# Plug-on radio shield with an adjustable whip antenna

## Who and why
Hobbyists, schools and small growers want field sensors to report over long distances. They need a radio board that plugs onto a common microcontroller board, reads the local air, and comes with an antenna they can stand upright however the host is mounted.

## Must fit
- 5 V hosts with R3 sockets: 10, 8, 8 and 6 ways, 2.54 mm pitch, rows 48.26 mm apart. The host's four screw holes stay usable.
- Board and antenna connector stay inside the host's 68.6 x 53.4 mm outline. The 10 mm at its cable end stays clear.
- Standard SMA antenna connection (IEC 61169-15, 1/4-36 thread, 50 ohm), so users can fit other antennas.

## Targets
- Band 902 to 928 MHz; antenna VSWR 3 or better on a host, in every position.
- Air temperature and humidity readings that the board's own heat doesn't spoil.
- At most 200 mA from the host's 5 V.
- Antenna at most 125 mm long; whole product at most 30 g.
- Antenna tilts from square to the board to parallel with it, and turns 360 degrees. No tools.
- It stays put under twice its own weight, yet moves with under 2 N at the tip.
- It survives a 5 N knock at the tip and 0.8 N m on the coupling.

## Environment and rules
- Damp air and dew. Outdoors, the customer adds a vented housing.
- RoHS.

## Business
- 5,000 a year; unit cost at most 20 dollars.
- The antenna is our own product, also sold as a spare.
- We are a small electronics maker with light metalwork and moulding.
- Assembly is by hand with simple jigs. Moulds may have plain slides, but no collapsing or unscrewing cores.

# The design

## What the antenna has to survive

The board is routine; the antenna sets the problems. A quarter wave at 915 MHz is 300,000 / 915 / 4 = 82 mm. The moving whip will weigh about 4 g, with its centre some 28 mm from the pivot, so it asks 0.04 N x 28 mm = 1.1 N mm when level. Both rotations must hold 2.2 N mm.

The knock is harsher. The tip is 83.7 mm from the pivot, so 5 N gives about 420 N mm at the hinge. For the coupling I design to 0.8 N m, which at a torque factor of 0.2 clamps with 0.8 / (0.2 x 0.00635) = 630 N.

## Where the whip stands and how it aims

| Question | Chosen | Rejected, and why |
|---|---|---|
| Jack | Upright, inside the outline | Edge jack: the 8 mm coupling would overhang the host |
| Radiator | Quarter wave against the ground of shield and host | Straight half wave: 164 mm, over the 125 mm limit |
| Aiming | Hinge plus swivel | Turning the plug in a slack nut: this loosens the radio contact at every adjustment |
| Signal past the hinge | One continuous lead | Contact through the pivots: wear and dirt enter the radio path |
| Hinge pieces | Moulded | Brass: about 1.9 cm³ weighs 16 g against 3 g, taking 25 g to 38 g; five minutes' machining each is 830 hours a year |
| Radio | Bought screened module | Own radio circuit: its development and tuning must be paid for by 5,000 units |

## The board: host pattern, cool sensor

The board is 57.6 x 53.3 x 1.6 mm and starts 11 mm from the host's cable end. Its 32 pins stand 6 mm free below a 2.54 mm spacer. Four copper layers give the radio solid ground and a 3.3 V plane.

A linear regulator loses (5 - 3.3) V x 0.14 A = 0.24 W during transmission. That is small enough to spread into copper, so a switching supply isn't worth its cost and noise. The climate sensor sits at the far end from the jack, on a 4 mm tongue between two slots that lengthen the heat's path.

## Coupling without stressing the centre pin

The plug's outer conductor meets the jack's reference face, while both insulators and the jack's contact sit back 0.1 mm. A 2.9 mm PTFE core leaves a 0.82 mm brass wall in the 4.55 mm nose; a 4.1 mm core would leave 0.22 mm. Line impedance at the pin is about 47 ohm.

The nose meets the jack on a ring from 4.1 to 4.45 mm diameter, 2.35 mm². At 630 N that is 270 MPa, close under half-hard brass's yield of about 310 MPa. More than four thread turns engage.

## A swivel that can't wind up the lead

The lower knuckle snaps over a 4.94 mm stem. Two catches reach 0.19 mm under the stem's edge. They are shallow because they must strip off a solid core, and each spans only 50 degrees so that the wall can spring oval.

A greased O-ring, squeezed 23%, gives an estimated drag of 12 N mm or more. A 15 degree key meets a 25 degree rib, leaving 180 - 20 = 160 degrees each way. A knock sideways on the folded whip puts 0.42 N m on this stop. Key and rib meet over 4.3 mm of the stem's length, which I estimate to bear 0.52 N m; 3.3 mm would bear only about 0.4.

## A hinge that clicks and leaves room for the lead

The tongue is two acetal ears, 1.5 mm thick at the root. Ridges in the upper knuckle's cheeks drop into 0.2 mm grooves at 0, 43 and 90 degrees. The ears rest unbent there, so they don't creep.

Two short rivets replace a through pin and leave 1.2 mm between their ends for the 1 mm lead. A curved steel washer under each flare keeps pressure if the plastic relaxes. I estimate 40 N mm to leave a groove and 10 N mm between grooves.

Folding frees about 2.5 mm of lead, which collects in a chamber in the upper knuckle. That knuckle is glass-filled PBT because the lead is soldered to the radiator beside it.

## A radiator that can be tuned at the bench

A straight wire would fit, but it needs its own fixing and tunes only by cutting. A coil grips a post with four close turns, and its three open turns can be stretched or closed. The soft cover runs over 40 mm beyond the coil, which gives the fingers a longer lever.

## Materials and processes at 5,000 a year

| Piece | Material | Process | What it asks |
|---|---|---|---|
| Board | FR4 | Etched, routed, reflowed, varnished | Surface parts on one face, round-ended slots |
| Plug shell | Brass C360 | Turned, tapped, knurled, plated | Room behind the thread |
| Plug body | Brass C360 | Turned, key milled, gilded | Fine bore drilled from both ends |
| Plug pin | Brass C360 | Turned, gilded | Short overhang |
| Insulator | PTFE | Turned | Plain steps |
| Grip | PBT-GF30 | Moulded over the shell | Ribs along the pull |
| Lower knuckle | Acetal | Moulded, two slides | Ramped, shallow catches |
| Upper knuckle | PBT-GF30 | Moulded, two slides | Cored chamber, draft |
| Rivet | Brass C260 | Headed, blackened, flared | Hollow tail |
| Radiator | Phosphor bronze | Coiled | Even bend radius |
| Cover | TPU | Moulded on a long core | Tapered bore |

Bought parts are the radio module, sensor, chips, headers, jack, O-ring, spring washers and FEP-insulated lead. Solder is SAC305.

## Building it around the lead

1. Reflow the board, solder headers and jack in a jig, test, mask and varnish.
2. Mould the grip on the shell. Press the insulator into the plug body, then the pin, with its lead attached, from behind.
3. Fit shell and O-ring over the stem.
4. Join the knuckles, with the washers inside the slot, and flare the rivets on a split anvil. Push on the radiator.
5. Thread the lead, fold the hinge, and press the lower knuckle onto the stem by its shoulder.
6. Straighten, solder the lead to the coil with 1 mm of slack, tune, and glue on the cover.

## Check against the brief

| Target | Verdict |
|---|---|
| Host sockets, screw holes, outline | Met: 57.6 x 53.3 mm, 11 mm clear; one screw hole is only 1.4 mm from a pin hole, so its screw needs a small or insulating head |
| SMA connection | Met: 1/4-36 thread and standard face |
| VSWR 3 | Missed by estimate folded over the board, at 3.2 to 3.4; estimated up to 2 on a host upright or folded outward, 2.5 with a resonant USB lead. The hinge must stand higher above the board before release, within the 125 - 110.6 = 14.4 mm still free; the lift needed has to be measured in every position |
| Undisturbed air readings | To be tested |
| 200 mA | Met by calculation: 0.7 W / 5 V = 140 mA |
| 125 mm, 30 g | Met: 110.6 mm, 25 g |
| Tilt | Met: 0 to 90 degrees |
| Turn 360 degrees | Missed with the coupling tight: 320 degrees. Slackening it by hand resets the range. The missing 40 degrees are the widths of key and rib, so before release these must be made to pass each other and stop against a loose piece between them. Still to be worked out is the room for all three, with each contact bearing the knock's 0.42 N m |
| Holds twice its weight | To be tested: estimated 10 N mm at the hinge and 12 at the swivel, against 2.2 |
| Under 2 N at the tip | To be tested: 40 / 83.7 = 0.5 N |
| 5 N knock | Not shown: sideways on the folded whip it puts 0.42 N m on the swivel stop, which is estimated to bear 0.52; 5 x 89.4 / 14.9 mm³ = 30 MPa across the ear roots, but their corners may yield earlier. The sideways knock also twists the ears against each other: 420 / 3.9 = 108 N on each, and 108 x 5.7 / 7.4 mm³ = 83 MPa at the root, over acetal's yield of about 65. The cheeks take a share that is still to be worked out; the ears need thicker or broader roots to suit |
| 0.8 N m coupling | To be tested: the mating face sees 270 MPa against 310, and a slippery thread would use up that margin. Its torque factor has to be measured; below 0.17, the nose's tapered edge must shrink to widen the ring |
| Damp air, dew | To be tested: tracks are varnished, the sensor vent stays open, and nothing keeps out rain |
| RoHS | Not shown in full: exemption 6(c) covers the leaded brass, up to 4% lead, but the bought parts still need their makers' declarations |
| 20 dollars | Not costed; the bought module, one-sided placement and moulded hinge serve it, but parts and labour must be priced at 5,000 a year before release |

First samples must also prove the shallow catches' pull-off force and the spring washers, whose estimated strain of 0.63% is close to their 0.7% limit. The pin's shank is only 0.01 mm tight, so its barb and collar do the holding.

The model doesn't yet have the three changes needed before release: it still lacks the higher hinge, the stronger ear roots, and the loose piece with a key and rib that can pass each other.

design.py (build123d, millimetres) builds the pieces and their assembly, and ends with product, the parts list, where each made piece names the folder of its shop programs. Its other words: bodies: what moves as one, the first standing still; joins: how the copies of a body hold; joints: a tree, each at 0 in the pose drawn; after: joints that move first; holds_by: the pair that keeps a setting, or hand, or load; flexible: thin and springy; stops: copies that meet at the end of a range; followers: pushed along until they touch; cables: drawn only; order: each copy with the way it comes from, and how far; show: about six seconds of the product at work; stands: false if it is held, hung or bolted down; mounted: what a wall, door or bench holds; set: formed after fitting; comes_out: pulls right out; bends: pressed aside as the other moves; part_of: the larger machine; limbs: a latch, tab or flap that bends as part of its piece; yearly: how many are made in a year; spec: the ratings, loads, sizes and flows of such a product; tolerances: datums, sizes and fits that matter, by piece.

FILE: design.py
"""915 MHz radio shield with a hinged whip antenna."""
from math import cos, radians, sin, tan

from build123d import *


DRAFT = 0.6  # on the moulded walls
SLOPE = tan(radians(DRAFT))

# Board: outline, holes and header rows of the R3 shield pattern, from the host's corner
BOARD_T, BOARD_W, BOARD_LEFT, BOARD_RIGHT, BOARD_NOSE = 1.6, 53.34, 11, 66.04, 68.58
NOSE_FROM, NOSE_TO, CORNER_CUT, CORNER_R = 5.08, 38.1, 1.5, 0.8
MOUNT_D, MOUNTS = 3.3, [(13.97, 2.54), (15.24, 50.8), (66.04, 7.62), (66.04, 35.56)]
PITCH, FRONT_ROW, BACK_ROW = 2.54, 2.54, 50.8
HEADERS = [(27.94, FRONT_ROW, 8), (50.8, FRONT_ROW, 6), (18.8, BACK_ROW, 10), (45.72, BACK_ROW, 8)]  # first pin, ways
HEADER_HOLE, SPACER_H, PIN_FREE = 1.0, 2.54, 6
SENSOR_AT, SLOT_W, SLOT_L, SLOT_PITCH = (13.2, 42.5), 1.5, 4.2, 5.5
SENSOR_W, SENSOR_BASE, SENSOR_LID, SENSOR_H, VENT, VENT_AT = 3, 0.3, 2.7, 1, (0.9, 0.4), (-0.7, 0.4)
RADIO_AT, RADIO_W, RADIO_T, RADIO_PITCH, RADIO_WAYS, RADIO_HOLE, RADIO_HOLE_IN = (41.5, 27.7), 16, 1, 2, 8, 0.8, 1.1
CAN_W, CAN_L, CAN_H, CAN_NOTCH = 12, 14.8, 1.9, (1.5, 0.5)
CAN_WALL = 0.2

# Jack and plug: SMA face to IEC 61169-15, thread 1/4-36 UNS
THREAD_D, THREAD_P = 6.35, 25.4 / 36
SMA_BORE, SMA_RECESS, SMA_NOSE_D, SMA_PIN_D = 4.6, 1.9, 4.55, 0.92
SMA_DIELECTRIC, SMA_CONTACT_D = 4.1, 1.27
JACK_AT, JACK_H, JACK_SQUARE, JACK_BASE, JACK_STANDOFF, JACK_NECK_D = (63.1, 20.7), 9.5, 6.4, 1.9, 0.3, 5.3
JACK_THREAD, JACK_MOUTH_D, SOCKET_D, SOCKET_SLIT = (5.2, 8.9), 4.9, 0.84, 0.2
SET_BACK = 0.1  # of insulators and contacts, so that only the outer conductors butt
LEG_PITCH, LEG_W, LEG_L, LEG_HOLE, CONTACT_HOLE = 5.08, 1.0, 3.5, 1.7, 1.5

# Plug shell: the coupling nut, knurled under its ribbed grip. It turns on the plug body and clamps that to the jack
GRIP_D, GRIP_L, BAND_D, BAND_L, GRIP_TOP_D, GRIP_CONE, RIBS, RIB_DEPTH = 10, 8, 9.2, 1.2, 8.8, 0.9, 36, 0.3
NUT_D, NUT_REACH, NUT_THREAD_L, NUT_CORE_D, NUT_CORE_L, NUT_BORE = 7.4, 2.4, 5.6, 5.7, 6.7, 5
NUT_MOUTH_D, NUT_MOUTH_L = 6.5, 0.5  # the SMA plug's plain entry

# Plug body: the outer conductor. Its bore and the lead in it carry the line up to the stem's end, which is the feed point
FLANGE_D, FLANGE_Z, NOSE_EDGE, STEM_D, STEM_L, STEM_BORE, END_PLAY, LEAD_IN = 5.5, 2.2, 0.05, 4.94, 11.3, 1.4, 0.2, 0.3
DIELECTRIC_D, CONTACT_D = 2.9, 0.95  # the SMA plug's thick-walled face, as for 0.141 inch semi-rigid line, in PTFE
INSULATOR_L, INSULATOR_PRESS, BEAD_D, BEAD_L, LOCK_D, LOCK_L = 3.4, 0.08, 3.1, 0.7, 3.2, 0.8
# Plug pin: pushed in from behind with the lead soldered on in lead-free SAC305. Its collar takes the jack's pull, its barb the push
PIN_L, PIN_POINT, PIN_TIP_D, BARB_D, BARB_L, WAIST_D, WAIST_L = 2.2, 0.4, 0.3, 1.04, 0.5, 0.85, 0.5
SHANK_D, COLLAR_D, COLLAR_Z, CONTACT_L, CUP_D, CUP_L, LEAD_D = 0.96, 1.3, 1.6, 2.9, 0.6, 1.2, 1
FLANGE_TOP, STEM_Z = NUT_CORE_L - NUT_REACH, GRIP_L + END_PLAY - NUT_REACH
BODY_L = STEM_Z + STEM_L

# Swivel: the lower knuckle springs oval until its two catches drop into the stem's neck; a greased O-ring gives the drag
NECK_D, NECK_Z, NECK_L, CATCH_D, CATCH_ANGLE, SWIVEL_PLAY, SWIVEL_FLOAT = 4.5, 1.2, 2.3, 4.56, 50, 0.1, 0.1
CATCH_AT = 45  # keeps the catches, and the wall that stretches between them, off the knit line opposite the gate
RING_BORE, RING_CORD, GLAND_Z, GLAND_L = 3.5, 1, 4.4, 1.5
# A key on the stem meets a rib in the knuckle, so that the lead is never wound up
KEY_Z, KEY_D, KEY_CORE_D, KEY_ROOT_R, KEY_ANGLE, STOP_RIB_R, STOP_RIB_ANGLE = 6.8, 4.8, 3, 0.6, 15, 1.8, 25
SWING = 180 - (KEY_ANGLE + STOP_RIB_ANGLE) / 2

# Hinge: the tongue is two springy ears. A ridge in each cheek of the fork clicks into their grooves, where they rest unbent
KNUCKLE_D, LOWER_L, EDGE_R, PIVOT_H, TONGUE_W, TONGUE_R, TONGUE_FOOT = 9.3, 13, 0.3, 5.7, 5.4, 2.6, 5.45
EAR_T, ROOF_HOLE, CHEEK_PLAY, HINGE_PLAY = 1.5, 2, 0.05, 0.1
DETENT, RIDGE_CREST, RIDGE_FLANK, RIDGE_FROM = 0.2, 0.2, 40, 1.6
FORK_L, UPPER_L, FORK_TOE, TOE_R, FORK_CUT = 5, 15.4, 2.2, 0.6, 20
SPIGOT_D, SPIGOT_L, CHAMBER_D, CHAMBER_TOP, FUNNEL_L, LEAD_HOLE = 7.4, 6, 4.6, 17.5, 2.5, 1.3
# Pivot: each rivet is flared over a steel spring washer, which presses the ear to its cheek; the lead passes between them
RIVET_HEAD_D, RIVET_SUNK = 2, 0.1
RIVET_HEAD_H, RIVET_D, RIVET_HOLE, RIVET_BORE, RIVET_BORE_L, FLARE_D, FLARE_H = 0.9, 1.5, 1.6, 0.9, 0.6, 2.1, 0.25
WASHER_D, WASHER_T, WASHER_FREE, WASHER_FITTED = 5, 0.08, 0.5, 0.4  # drawn free, its preload into the ear
TILT, FOLD = 43, 90

# Whip: lead and coil together are a quarter wave at 915 MHz over the ground of shield and host
COVER_L, COVER_BASE_D, COVER_D, COVER_BLEND, GROOVES, GROOVE_R, GROOVE_DEPTH = 68.3, 9.5, 7.8, 26, (57.3, 58.9), 0.45, 0.25
COVER_BORE, COVER_TOP_BORE, COVER_TIP_T, GLUE_GAP = 6.2, 5.1, 1.4, 0.05
WIRE_D, COIL_R, COIL = 0.6, 2.1, [(4, 0.7), (3, 5)]  # turns and pitch: the foot that grips the post, the open coil
POST_D, POST_L = 3.69, 3

# Heights of the pieces in the product
BOARD_Z = PIN_FREE + SPACER_H
TOP_Z = BOARD_Z + BOARD_T
FACE_Z = TOP_Z + JACK_H - SMA_RECESS
NUT_Z = FACE_Z - NUT_REACH
LOWER_Z = FACE_Z + STEM_Z
PIVOT_Z = LOWER_Z + LOWER_L + PIVOT_H
POCKET_Z, SPIGOT_TOP = TONGUE_R + HINGE_PLAY, UPPER_L + SPIGOT_L
RIVET_Y, WASHER_Y = KNUCKLE_D / 2 - RIVET_SUNK - RIVET_HEAD_H, TONGUE_W / 2 - EAR_T + PIVOT_H * SLOPE - WASHER_FITTED
RIVET_GRIP = RIVET_Y - WASHER_Y
COIL_Z = SPIGOT_TOP + WIRE_D / 2
ON_END = (Align.CENTER, Align.CENTER, Align.MIN)
HANGING = (Align.CENTER, Align.CENTER, Align.MAX)


def board_outline():
    step = BOARD_NOSE - BOARD_RIGHT
    with BuildSketch() as outline:
        Polygon((BOARD_LEFT, 0), (BOARD_RIGHT, 0), (BOARD_RIGHT, NOSE_FROM - step), (BOARD_NOSE, NOSE_FROM),
                (BOARD_NOSE, NOSE_TO), (BOARD_RIGHT, NOSE_TO + step), (BOARD_RIGHT, BOARD_W - CORNER_CUT),
                (BOARD_RIGHT - CORNER_CUT, BOARD_W), (BOARD_LEFT, BOARD_W), align=None)
        # Two slots keep the board's heat from the sensor
        with Locations((BOARD_LEFT, SENSOR_AT[1])), GridLocations(0, SLOT_PITCH, 1, 2):
            SlotOverall(2 * SLOT_L, SLOT_W, mode=Mode.SUBTRACT)
        fillet(outline.vertices().group_by(Axis.X)[0], CORNER_R)
    return outline.sketch


def make_board():
    with BuildPart() as board:
        extrude(board_outline(), BOARD_T)
        with Locations(*MOUNTS):
            Hole(MOUNT_D / 2)
        with Locations(*[(x + k * PITCH, y) for x, y, ways in HEADERS for k in range(ways)]):
            Hole(HEADER_HOLE / 2)
        with Locations(JACK_AT):
            Hole(CONTACT_HOLE / 2)
            with GridLocations(LEG_PITCH, LEG_PITCH, 2, 2):
                Hole(LEG_HOLE / 2)
    return board.part


def make_radio():
    with BuildPart() as radio:
        Box(RADIO_W, RADIO_W, RADIO_T, align=ON_END)
        # Each terminal is a plated half-hole with a full hole behind it
        for span in RADIO_W, RADIO_W - 2 * RADIO_HOLE_IN:
            with GridLocations(span, RADIO_PITCH, 2, RADIO_WAYS):
                Hole(RADIO_HOLE / 2)
    return radio.part


def make_can():
    with BuildPart() as can:
        Box(CAN_W, CAN_L, CAN_H, align=ON_END)
        fillet(can.edges().group_by(Axis.Z)[-1] + can.edges().filter_by(Axis.Z), EDGE_R)
        Box(CAN_W - 2 * CAN_WALL, CAN_L - 2 * CAN_WALL, CAN_H - CAN_WALL, align=ON_END, mode=Mode.SUBTRACT)
        Box(CAN_NOTCH[0], CAN_L, CAN_NOTCH[1], align=ON_END, mode=Mode.SUBTRACT)
    return can.part


def make_sensor():
    with BuildPart() as sensor:
        Box(SENSOR_W, SENSOR_W, SENSOR_BASE, align=ON_END)
        with BuildSketch():
            RectangleRounded(SENSOR_LID, SENSOR_LID, EDGE_R)
        extrude(amount=SENSOR_H)
        with BuildSketch(Plane.XY.offset(SENSOR_H)), Locations(VENT_AT):
            SlotOverall(*VENT, rotation=90)
        extrude(amount=SENSOR_BASE - SENSOR_H, mode=Mode.SUBTRACT)
    return sensor.part


def make_jack():
    with BuildPart() as jack:
        with BuildSketch(Plane.XY.offset(JACK_STANDOFF)):
            RectangleRounded(JACK_SQUARE, JACK_SQUARE, EDGE_R)
        extrude(amount=JACK_BASE - JACK_STANDOFF)
        with Locations((0, 0, JACK_STANDOFF)):
            Cylinder(JACK_NECK_D / 2, JACK_H - JACK_STANDOFF, align=ON_END)
            with GridLocations(LEG_PITCH, LEG_PITCH, 2, 2):
                Box(LEG_W, LEG_W, LEG_L, align=HANGING)
                Box(JACK_SQUARE - LEG_PITCH, JACK_SQUARE - LEG_PITCH, JACK_STANDOFF, align=HANGING)
        with Locations((0, 0, JACK_THREAD[0])):
            Cylinder(THREAD_D / 2, JACK_THREAD[1] - JACK_THREAD[0], align=ON_END)
        with Locations((0, 0, JACK_H)):
            CounterBoreHole(SMA_DIELECTRIC / 2, SMA_BORE / 2, SMA_RECESS)
            CounterSinkHole(SMA_BORE / 2, JACK_MOUTH_D / 2, SMA_RECESS, counter_sink_angle=60)
    return jack.part


def make_jack_insulator():
    with BuildPart() as insulator:
        with Locations((0, 0, JACK_STANDOFF)):
            Cylinder(SMA_DIELECTRIC / 2, JACK_H - SMA_RECESS - SET_BACK - JACK_STANDOFF, align=ON_END)
        Hole(SMA_CONTACT_D / 2)
    return insulator.part


def make_jack_contact():
    top, depth = JACK_H - SMA_RECESS - SET_BACK, PIN_L + PIN_POINT
    with BuildPart() as contact:
        with Locations((0, 0, top)):
            Cylinder(SMA_CONTACT_D / 2, top - JACK_STANDOFF + LEG_L, align=HANGING)
            # A slit makes the socket two spring fingers that grip the pin
            Hole(SOCKET_D / 2, depth)
            Box(SMA_CONTACT_D, SOCKET_SLIT, depth, align=HANGING, mode=Mode.SUBTRACT)
    return contact.part


def make_plug_shell():
    with BuildPart() as shell:
        Cylinder(NUT_D / 2, GRIP_L, align=ON_END)
        for d, depth in (NUT_MOUTH_D, NUT_MOUTH_L), (THREAD_D, NUT_THREAD_L), (NUT_CORE_D, NUT_CORE_L), (NUT_BORE, GRIP_L):
            Cylinder(d / 2, depth, align=ON_END, mode=Mode.SUBTRACT)
    return shell.part


def make_grip():
    with BuildPart() as grip:
        with BuildSketch(Plane.XZ):
            Polygon((NUT_D / 2, 0), (BAND_D / 2, 0), (BAND_D / 2 + BAND_L * SLOPE, BAND_L), (GRIP_D / 2, BAND_L),
                    (GRIP_D / 2 - (GRIP_L - GRIP_CONE - BAND_L) * SLOPE, GRIP_L - GRIP_CONE),
                    (GRIP_TOP_D / 2, GRIP_L), (NUT_D / 2, GRIP_L), align=None)
        revolve(axis=Axis.Z)
        # Vee flutes leave the ribs, and lean in with the draft
        with Locations((0, 0, BAND_L)), PolarLocations(GRIP_D / 2, RIBS), Locations(Rot(0, -DRAFT, 0)):
            Box(RIB_DEPTH * 2 ** 0.5, RIB_DEPTH * 2 ** 0.5, 2 * GRIP_L, rotation=(0, 0, 45), mode=Mode.SUBTRACT)
    return grip.part


def sector(radius, angle):
    """The corners of a wedge about +X that reaches past this radius."""
    return (0, 0), *[(2 * radius, side * 2 * radius * tan(radians(angle / 2))) for side in (-1, 1)]


def plug_body_profile():
    """Radius and height from the mating face: outer conductor, flange and stem, before grooves and key."""
    nose, stem, step = SMA_NOSE_D / 2, STEM_D / 2, STEM_Z + KEY_Z
    return [(nose - NOSE_EDGE, 0), (nose, LEAD_IN), (nose, FLANGE_Z), (FLANGE_D / 2, FLANGE_Z), (FLANGE_D / 2, FLANGE_TOP),
            (stem, FLANGE_TOP), (stem, step - LEAD_IN), (KEY_D / 2, step), (KEY_D / 2, BODY_L - LEAD_IN), (KEY_D / 2 - LEAD_IN, BODY_L)]


def make_plug_body():
    with BuildPart() as body:
        with BuildSketch(Plane.XZ):
            Polygon((0, 0), *plug_body_profile(), (0, BODY_L), align=None)
            for d, z, length in (NECK_D, NECK_Z, NECK_L), (RING_BORE, GLAND_Z, GLAND_L):
                with Locations((d / 2, STEM_Z + z)):
                    Rectangle(STEM_D, length, align=Align.MIN, mode=Mode.SUBTRACT)
        revolve(axis=Axis.Z)
        # The stem's end is cut away round the key
        with BuildSketch(Plane.XY.offset(STEM_Z + KEY_Z)) as waste:
            Circle(STEM_D)
            Circle(KEY_CORE_D / 2, mode=Mode.SUBTRACT)
            Polygon(*sector(STEM_D, KEY_ANGLE), align=None, rotation=180, mode=Mode.SUBTRACT)
            fillet(waste.vertices().sort_by_distance((-KEY_CORE_D / 2, 0))[:2], KEY_ROOT_R)
        extrude(amount=STEM_L, mode=Mode.SUBTRACT)
        with Locations(Rot(180, 0, 0)):
            CounterBoreHole(STEM_BORE / 2, DIELECTRIC_D / 2, SET_BACK + INSULATOR_L)
        # The insulator's bead springs into this groove
        with Locations((0, 0, SET_BACK + INSULATOR_L)):
            Cylinder(LOCK_D / 2, LOCK_L, align=HANGING, mode=Mode.SUBTRACT)
    return body.part


def make_insulator():
    with BuildPart() as insulator:
        Cylinder((DIELECTRIC_D + INSULATOR_PRESS) / 2, INSULATOR_L, align=ON_END)
        with Locations((0, 0, INSULATOR_L)):
            Cylinder(BEAD_D / 2, BEAD_L, align=HANGING)
            chamfer(insulator.edges().sort_by(Axis.Z)[-1], LEAD_IN)
            CounterBoreHole(CONTACT_D / 2, STEM_BORE / 2, INSULATOR_L - COLLAR_Z)
    return insulator.part


def pin_profile():
    """Radius and height from the insulator's face: point, pin, barb and collar, before waist and shank."""
    return [(PIN_TIP_D / 2, -PIN_L), (SMA_PIN_D / 2, PIN_POINT - PIN_L), (SMA_PIN_D / 2, 0),
            (BARB_D / 2, BARB_L), (BARB_D / 2, COLLAR_Z), (COLLAR_D / 2, COLLAR_Z), (COLLAR_D / 2, CONTACT_L)]


def make_plug_pin():
    with BuildPart() as pin:
        with BuildSketch(Plane.XZ):
            Polygon((0, -PIN_L), *pin_profile(), (0, CONTACT_L), align=None)
            for d, length in (WAIST_D, WAIST_L), (SHANK_D, COLLAR_Z - BARB_L):
                with Locations((d / 2, BARB_L)):
                    Rectangle(BARB_D, length, align=Align.MIN, mode=Mode.SUBTRACT)
        revolve(axis=Axis.Z)
        with Locations((0, 0, CONTACT_L)):
            Hole(CUP_D / 2, CUP_L)
    return pin.part


def make_friction_ring():
    with BuildPart() as ring:
        Torus((RING_BORE + RING_CORD) / 2, RING_CORD / 2)
    return ring.part


def ridges():
    """The pair of detent ridges, radial from the pivot along +Z."""
    with BuildPart() as pair:
        with BuildSketch(Plane.XZ.offset(TONGUE_W / 2 - DETENT)), Locations((0, RIDGE_FROM)):
            Rectangle(RIDGE_CREST, TONGUE_R, align=(Align.CENTER, Align.MIN))
        extrude(amount=DETENT + HINGE_PLAY, taper=RIDGE_FLANK - 90)
        mirror(about=Plane.XZ)
    return pair.part


def stem_room():
    """The bore for the stem, less the catches and the stop rib."""
    catch, bore, roof, barb = CATCH_D / 2, (STEM_D + SWIVEL_PLAY) / 2, STEM_L + SWIVEL_FLOAT, NECK_Z + NECK_L - SWIVEL_FLOAT / 2
    with BuildPart() as room:
        with BuildSketch(Plane.XZ):
            Polygon((0, 0), (bore + LEAD_IN, 0), (bore, 1.5 * LEAD_IN), (bore, KEY_Z), (bore - (roof - KEY_Z) * SLOPE, roof), (0, roof), align=None)
        revolve(axis=Axis.Z)
        for middle in CATCH_AT, CATCH_AT + 180:
            with BuildSketch(Plane.XZ.rotated((0, 0, middle - CATCH_ANGLE / 2))):
                Polygon((STEM_D, NECK_Z), (bore, NECK_Z), (catch, NECK_Z + 2 * LEAD_IN), (catch, barb + catch - bore),
                        (bore, barb), (STEM_D, barb), align=None)
            revolve(axis=Axis.Z, revolution_arc=CATCH_ANGLE, mode=Mode.SUBTRACT)
        with BuildSketch(Plane.XY.offset(roof)):
            Polygon(*sector(bore, STOP_RIB_ANGLE), align=None)
            Rectangle(2 * STOP_RIB_R, STEM_D, mode=Mode.SUBTRACT)
        extrude(amount=KEY_Z + END_PLAY - roof, taper=DRAFT, mode=Mode.SUBTRACT)
    return room.part


def make_lower_knuckle():
    pivot = LOWER_L + PIVOT_H
    with BuildPart() as knuckle:
        Cone(KNUCKLE_D / 2 + LOWER_L * SLOPE, KNUCKLE_D / 2, LOWER_L, align=ON_END)
        fillet(knuckle.edges().filter_by(GeomType.CIRCLE), EDGE_R)
        # Tongue: its flanks are the stops, and the lead bends in the slot between its ears
        with BuildSketch(Plane.XZ):
            with Locations((0, pivot)):
                Circle(TONGUE_R)
            Polygon((-TONGUE_FOOT / 2, LOWER_L), (TONGUE_FOOT / 2, LOWER_L), (TONGUE_R, pivot), (-TONGUE_R, pivot), align=None)
        extrude(amount=TONGUE_W / 2, both=True)
        with BuildSketch(Plane.XY.offset(LOWER_L)):
            Rectangle(KNUCKLE_D, TONGUE_W - 2 * EAR_T)
        extrude(amount=PIVOT_H + TONGUE_W, taper=-DRAFT, mode=Mode.SUBTRACT)
        fillet(knuckle.edges().filter_by(GeomType.LINE).filter_by(Plane.XY).group_by(Axis.Z)[0], EDGE_R)
        add(stem_room(), mode=Mode.SUBTRACT)
        Hole(ROOF_HOLE / 2)
        with Locations(Plane.XZ * Pos(0, pivot)):
            Hole(RIVET_HOLE / 2)
        # Grooves for straight, half and fully folded
        with Locations(*[Location((0, 0, pivot), (0, angle, 0)) for angle in (0, TILT, FOLD)]):
            add(ridges(), mode=Mode.SUBTRACT)
    return knuckle.part


def fork_room():
    """The pocket for the tongue, open in front, the cut that lets the fork's toes clear the shoulder, and the chamber
    in which the lead coils up the 2.5 of its length that folding frees."""
    with BuildPart() as room:
        with BuildSketch(Plane.XY.offset(POCKET_Z)), Locations((-POCKET_Z, 0)):
            Rectangle(KNUCKLE_D, TONGUE_W + 2 * CHEEK_PLAY, align=(Align.MIN, Align.CENTER))
        extrude(amount=-POCKET_Z - FORK_L, taper=-DRAFT)
        add(ridges(), mode=Mode.SUBTRACT)
        with BuildSketch(Plane.XZ) as cut:
            Polygon((0, -FORK_L - 1), (KNUCKLE_D - POCKET_Z, -FORK_L - 1), (KNUCKLE_D - POCKET_Z, POCKET_Z),
                    (FORK_TOE + (FORK_L + POCKET_Z) * tan(radians(FORK_CUT)), POCKET_Z), (FORK_TOE, -FORK_L), (0, -FORK_L), align=None)
            fillet(cut.vertices().sort_by_distance((FORK_TOE, -FORK_L))[0], TOE_R)
        extrude(amount=KNUCKLE_D / 2, both=True)
        with BuildSketch(Plane.XZ):
            Polygon((0, POCKET_Z), (CHAMBER_D / 2, POCKET_Z), (CHAMBER_D / 2 - (CHAMBER_TOP - POCKET_Z) * SLOPE, CHAMBER_TOP),
                    (LEAD_HOLE / 2, CHAMBER_TOP + FUNNEL_L), (0, CHAMBER_TOP + FUNNEL_L), align=None)
        revolve(axis=Axis.Z)
    return room.part

def make_upper_knuckle():
    top = SPIGOT_TOP + POST_L
    with BuildPart() as knuckle:
        # Tube, spigot for the cover, and post for the coil
        with BuildSketch(Plane.XZ):
            Polygon((0, -FORK_L), (KNUCKLE_D / 2, -FORK_L), (KNUCKLE_D / 2, UPPER_L), (SPIGOT_D / 2, UPPER_L),
                    (SPIGOT_D / 2 - SPIGOT_L * SLOPE, SPIGOT_TOP), (POST_D / 2, SPIGOT_TOP), (POST_D / 2, top - LEAD_IN),
                    (POST_D / 2 - LEAD_IN, top), (0, top), align=None)
        revolve(axis=Axis.Z)
        add(fork_room(), mode=Mode.SUBTRACT)
        Hole(LEAD_HOLE / 2)
        with Locations(Plane.XZ.offset(KNUCKLE_D / 2), Plane.ZX.offset(KNUCKLE_D / 2)):
            CounterBoreHole(RIVET_HOLE / 2, (RIVET_HEAD_D + HINGE_PLAY) / 2, RIVET_SUNK + RIVET_HEAD_H)
    return knuckle.part


def make_rivet():
    with BuildPart() as rivet:
        Cylinder(RIVET_HEAD_D / 2, RIVET_HEAD_H, align=ON_END)
        fillet(rivet.edges().sort_by(Axis.Z)[-1], EDGE_R)
        Cylinder(RIVET_D / 2, RIVET_GRIP, align=HANGING)
        with Locations((0, 0, -RIVET_GRIP - FLARE_H)):
            Cylinder(FLARE_D / 2, FLARE_H, align=ON_END)
            Cylinder(RIVET_BORE / 2, RIVET_BORE_L, align=ON_END, mode=Mode.SUBTRACT)
        fillet(rivet.edges().group_by(Axis.Z)[0], FLARE_H * 0.8)
    return rivet.part


def make_spring_washer():
    rise = WASHER_FREE - WASHER_T
    bow = (WASHER_D ** 2 / 4 + rise ** 2) / (2 * rise)
    with BuildPart() as washer:
        with BuildSketch(Plane.XZ), Locations((0, bow)):
            Circle(bow)
            Circle(bow - WASHER_T, mode=Mode.SUBTRACT)
        extrude(amount=WASHER_D, both=True)
        Cylinder(WASHER_D / 2, WASHER_D, mode=Mode.INTERSECT)
        Hole(RIVET_HOLE / 2)
    return washer.part


def make_radiator():
    with BuildPart() as radiator:
        z = 0
        for turns, pitch in COIL:
            with BuildLine():
                coil = Helix(pitch, pitch * turns, COIL_R, center=(0, 0, z))
            with BuildSketch(Plane(coil @ 0, z_dir=(0, 1, 0))):
                Circle(WIRE_D / 2)
            sweep(is_frenet=True)
            z += pitch * turns
    return radiator.part


def cover_bore():
    socket, crown = SPIGOT_D / 2 + GLUE_GAP, COVER_L - COVER_TIP_T
    with BuildPart() as bore:
        with BuildSketch(Plane.XZ):
            with BuildLine():
                wall = Polyline((0, crown), (0, 0), (socket, 0), (socket - SPIGOT_L * SLOPE, SPIGOT_L), (COVER_BORE / 2, SPIGOT_L + 2),
                                (COVER_TOP_BORE / 2, crown - COVER_TOP_BORE / 2))
                RadiusArc(wall @ 1, wall @ 0, -COVER_TOP_BORE / 2)
            make_face()
        revolve(axis=Axis.Z)
    return bore.part


def make_cover():
    with BuildPart() as cover:
        with BuildSketch(Plane.XZ):
            with BuildLine():
                blend = Spline((COVER_BASE_D / 2, 0), (COVER_D / 2, COVER_BLEND), tangents=((0, 1), (0, 1)))
                shank = Line(blend @ 1, (COVER_D / 2, COVER_L - COVER_D / 2))
                dome = TangentArc(shank @ 1, (0, COVER_L), tangent=(0, 1))
                Polyline(dome @ 1, (0, 0), blend @ 0)
            make_face()
            with Locations(*[(COVER_D / 2 + GROOVE_R - GROOVE_DEPTH, z) for z in GROOVES]):
                Circle(GROOVE_R, mode=Mode.SUBTRACT)
        revolve(axis=Axis.Z)
        add(cover_bore(), mode=Mode.SUBTRACT)
    return cover.part


def on_axis(z):
    return Location((*JACK_AT, z))


def on_whip(z):
    return Location((*JACK_AT, PIVOT_Z), (0, TILT, 0)) * Location((0, 0, z))


if __name__ == "__main__":
    rivet, washer = make_rivet(), make_spring_washer()
    assembly = Compound(children=[
        Location((0, 0, BOARD_Z)) * make_board(),  # Board-1
        Location((*RADIO_AT, TOP_Z)) * make_radio(),  # Radio module-1
        Location((*RADIO_AT, TOP_Z + RADIO_T)) * make_can(),  # Module can-1
        Location((*SENSOR_AT, TOP_Z)) * make_sensor(),  # Climate sensor-1
        on_axis(TOP_Z) * make_jack(),  # Jack-1
        on_axis(TOP_Z) * make_jack_insulator(),  # Jack insulator-1
        on_axis(TOP_Z) * make_jack_contact(),  # Jack contact-1
        on_axis(NUT_Z) * make_plug_shell(),  # Plug shell-1
        on_axis(NUT_Z) * make_grip(),  # Grip-1
        on_axis(FACE_Z) * make_plug_body(),  # Plug body-1
        on_axis(FACE_Z + SET_BACK) * make_insulator(),  # Insulator-1
        on_axis(FACE_Z + SET_BACK) * make_plug_pin(),  # Plug pin-1
        on_axis(LOWER_Z + GLAND_Z + GLAND_L / 2) * make_friction_ring(),  # Friction ring-1
        on_axis(LOWER_Z) * make_lower_knuckle(),  # Lower knuckle-1
        *[on_axis(PIVOT_Z) * Rot(side, 0, 0) * Pos(0, 0, RIVET_Y) * rivet for side in (90, -90)],  # Rivet
        *[on_axis(PIVOT_Z) * Rot(side, 0, 0) * Pos(0, 0, WASHER_Y) * washer for side in (90, -90)],  # Spring washer
        on_whip(0) * make_upper_knuckle(),  # Upper knuckle-1
        on_whip(COIL_Z) * make_radiator(),  # Radiator-1
        on_whip(UPPER_L) * make_cover(),  # Cover-1
    ])

UP, ACROSS = [0, 0, 1], [0, 1, 0]
ALONG = [sin(radians(TILT)), 0, cos(radians(TILT))]
RADIO, JACK = "screened radio module, 915 MHz, 3.3 V, RFM95W pin-out", "SMA jack, upright, through-hole, 50 ohm"
LEAD_END = on_whip(COIL_Z + COIL[0][0] * COIL[0][1]) * Pos(COIL_R, 0)
CATCH_CREST = Vector(CATCH_D / 2, 0, NECK_Z + NECK_L / 2).rotate(Axis.Z, CATCH_AT)
SLACK = 30  # the grip's turn that frees the plug body
EARS = {"front ear": -1, "rear ear": 1}

product = {
    "name": "915 MHz radio shield with hinged antenna",
    "yearly": 5000,
    "pieces": {
        "Board": {"folder": "board", "material": "FR4", "finish": "black plastic"},
        "Radio module": {"bought": RADIO, "material": "FR4", "finish": "#232a55 plastic", "inside": "gold", "grams": 1},
        "Module can": {"bought": RADIO, "material": "nickel silver", "finish": "nickel silver", "grams": 0.5},
        "Climate sensor": {"bought": "temperature and humidity sensor AHT20, I2C, 3.3 V", "finish": "nickel", "inside": "black plastic", "grams": 0.02},
        "Jack": {"bought": JACK, "material": "brass", "finish": "gold", "grams": 1.4,
                 "threads": [{"male": True, "d": THREAD_D, "pitch": THREAD_P, "from": [0, 0, JACK_THREAD[1]], "to": [0, 0, JACK_THREAD[0]]}]},
        "Jack insulator": {"bought": JACK, "material": "PTFE", "finish": "white plastic"},
        "Jack contact": {"bought": JACK, "material": "phosphor bronze", "finish": "gold", "flexible": True},  # its two fingers
        "Plug shell": {"folder": "plug_shell", "material": "brass C360", "finish": "nickel",
                       "threads": [{"male": False, "d": THREAD_D, "pitch": THREAD_P, "from": [0, 0, NUT_MOUTH_L], "to": [0, 0, NUT_THREAD_L]}]},
        "Grip": {"folder": "grip", "material": "PBT-GF30", "finish": "black plastic"},
        "Plug body": {"folder": "plug_body", "material": "brass C360", "finish": "gold"},
        "Insulator": {"folder": "insulator", "material": "PTFE", "finish": "white plastic"},
        "Plug pin": {"folder": "plug_pin", "material": "brass C360", "finish": "gold"},
        "Friction ring": {"bought": f"ORING {RING_BORE}x{RING_CORD}"},
        "Lower knuckle": {"folder": "lower_knuckle", "material": "acetal (POM)", "finish": "black plastic"},
        "Upper knuckle": {"folder": "upper_knuckle", "material": "PBT-GF30", "finish": "black plastic"},
        "Rivet": {"folder": "rivet", "material": "brass C260", "finish": "blackened brass", "set": True},
        "Spring washer": {"bought": f"curved spring washer {RIVET_HOLE} x {WASHER_D} x {WASHER_T}, {WASHER_FREE} high",
                          "material": "stainless spring steel 301", "finish": "stainless steel", "flexible": True},
        "Radiator": {"folder": "radiator", "material": "phosphor bronze", "finish": "bronze"},
        "Cover": {"folder": "cover", "material": "TPU", "finish": "black plastic"},
    },
    "bodies": {
        "shield": ["Board-1", "Radio module-1", "Module can-1", "Climate sensor-1", "Jack-1", "Jack insulator-1", "Jack contact-1"],
        "nut": ["Plug shell-1", "Grip-1"],
        "plug": ["Plug body-1", "Insulator-1", "Plug pin-1", "Friction ring-1"],
        "knuckle": ["Lower knuckle-1"],
        "whip": ["Upper knuckle-1", "Rivet-1", "Rivet-2", "Spring washer-1", "Spring washer-2", "Radiator-1", "Cover-1"],
    },
    "joins": [
        # All solder is lead-free SAC305, with no-clean flux
        ["Radio module-1", "Board-1", "solder"],
        ["Module can-1", "Radio module-1", "solder"],
        ["Climate sensor-1", "Board-1", "solder"],
        ["Jack-1", "Board-1", "solder"],
        ["Jack contact-1", "Board-1", "solder"],
        ["Grip-1", "Plug shell-1", "overmould"],
        ["Insulator-1", "Plug body-1", "press"],
        ["Plug pin-1", "Insulator-1", "press"],
        ["Lower knuckle-1", "Plug body-1", "snap"],
        ["Rivet-1", "Spring washer-1", "stake"],
        ["Rivet-2", "Spring washer-2", "stake"],
        ["Radiator-1", "Upper knuckle-1", "press"],
        ["Cover-1", "Upper knuckle-1", "glue"],
    ],
    "joints": [
        {"name": "coupling", "type": "screw", "on": "shield", "moves": "nut", "at": [*JACK_AT, FACE_Z], "axis": UP,
         "pitch": THREAD_P, "range": [0, 2160], "comes_out": True},
        {"name": "plug turn", "type": "hinge", "on": "nut", "moves": "plug", "at": [*JACK_AT, LOWER_Z], "axis": UP,
         "after": {"coupling": SLACK}, "holds_by": ["Plug shell-1", "Plug body-1"]},
        {"name": "swivel", "type": "hinge", "on": "plug", "moves": "knuckle", "at": [*JACK_AT, LOWER_Z], "axis": UP,
         "range": [-SWING, SWING], "holds_by": ["Friction ring-1", "Lower knuckle-1"]},
        {"name": "tilt", "type": "hinge", "on": "knuckle", "moves": "whip", "at": [*JACK_AT, PIVOT_Z], "axis": ACROSS,
         "range": [-TILT, FOLD - TILT], "holds_by": ["Spring washer-1", "Lower knuckle-1"]},
    ],
    "limbs": [{"name": name, "of": "Lower knuckle-1", "range": [0, 4],
               "box": [[-TONGUE_FOOT, min(0, side * TONGUE_W), LOWER_L + EDGE_R], [TONGUE_FOOT, max(0, side * TONGUE_W), 2 * LOWER_L]],
               "at": [JACK_AT[0], JACK_AT[1] + side * (TONGUE_W - EAR_T) / 2, LOWER_Z + LOWER_L + EDGE_R],
               "axis": [side, 0, 0]} for name, side in EARS.items()],
    "followers": [{"joint": name, "between": [name, "Upper knuckle-1"], "toward": -1} for name in EARS],
    "bends": [["Spring washer-1", "Lower knuckle-1"], ["Spring washer-2", "Lower knuckle-1"]],
    "stops": [
        {"joint": "coupling", "at": 0, "between": ["Plug body-1", "Jack-1"]},
        *[{"joint": "swivel", "at": end, "between": ["Lower knuckle-1", "Plug body-1"]} for end in (-SWING, SWING)],
        *[{"joint": "tilt", "at": end, "between": ["Upper knuckle-1", name]} for end in (-TILT, FOLD - TILT) for name in EARS],
    ],
    # The lead, 26 AWG of 19 strands in FEP, is soldered into the pin's cup and, with the hinge straight and 1 of slack,
    # onto the coil's last close turn
    "cables": [{"d": LEAD_D, "finish": "black rubber", "through": [
        ["plug", [*JACK_AT, FACE_Z + SET_BACK + CONTACT_L], UP], ["knuckle", [*JACK_AT, LOWER_Z + LOWER_L], UP],
        ["whip", list(on_whip(PIVOT_H).position), ALONG], ["whip", list(on_whip(SPIGOT_TOP + POST_L).position), ALONG],
        ["whip", list(LEAD_END.position), list(LEAD_END.x_axis.direction)]]}],
    "order": [
        # Module and sensor are reflowed with the board's chips; the headers are soldered with the jack, and the varnish comes last
        {"put": ["Board-1"]},
        {"put": ["Radio module-1", "Module can-1"], "from": UP, "travel": 5},
        {"put": ["Climate sensor-1"], "from": UP, "travel": 5},
        {"put": ["Jack-1", "Jack insulator-1", "Jack contact-1"], "from": UP, "travel": 10},
        {"group": "antenna", "steps": [
            {"put": ["Plug body-1"]},
            {"put": ["Insulator-1"], "from": [0, 0, -1], "travel": 5},
            {"put": ["Plug pin-1"], "from": UP, "travel": 20},
            {"group": "coupling nut", "steps": [{"put": ["Plug shell-1"]}, {"put": ["Grip-1"], "from": UP, "travel": 10}]},
            {"put": ["@coupling nut"], "from": UP, "travel": 20},
            {"put": ["Friction ring-1"], "from": UP, "travel": 8},
            # A split anvil carries the washers into the slot and sets the flares' height; the lead is then threaded through
            {"group": "hinge", "steps": [
                {"put": ["Lower knuckle-1"]},
                {"put": ["Upper knuckle-1"], "from": ALONG, "travel": 12},
                {"put": ["Spring washer-1", "Spring washer-2"], "from": [1, 0, 0], "travel": 12},
                {"put": ["Rivet-1"], "from": [0, -1, 0], "travel": 6},
                {"put": ["Rivet-2"], "from": ACROSS, "travel": 6},
                {"put": ["Radiator-1"], "from": ALONG, "travel": 5}]},
            # With the whip folded, a forked punch bears on the lower knuckle's shoulder and spares ears and rivets
            {"put": ["@hinge"], "from": UP, "travel": 12},
            {"put": ["Cover-1"], "from": ALONG, "travel": 70}]},
        {"put": ["@antenna"], "from": UP, "travel": 8},
    ],
    "spec": {"volts": 5, "watts": 0.7, "grams": 25, "mates": [["Jack-1", "1/4-36"]],
             "loads": [{"joint": "coupling", "newton_metres": 0.8}]},
    "tolerances": {"Lower knuckle": {"features": [{"at": list(CATCH_CREST), "size": [-0.04, 0.04]}]}},
    "stands": False,  # in use the host's sockets hold it by its pins; without a host it stands on them
    "part_of": "5 V microcontroller board with R3 sockets",
    "mounted": ["Board-1"],
    "show": [
        {"move": {"tilt": FOLD - TILT}, "seconds": 1},
        {"move": {"swivel": 120}, "seconds": 1.2},
        {"move": {"tilt": -TILT}, "seconds": 1.2},
        {"move": {"swivel": 0, "tilt": 0}, "seconds": 1.2},
        {"light": True, "seconds": 1.2},
    ],
}
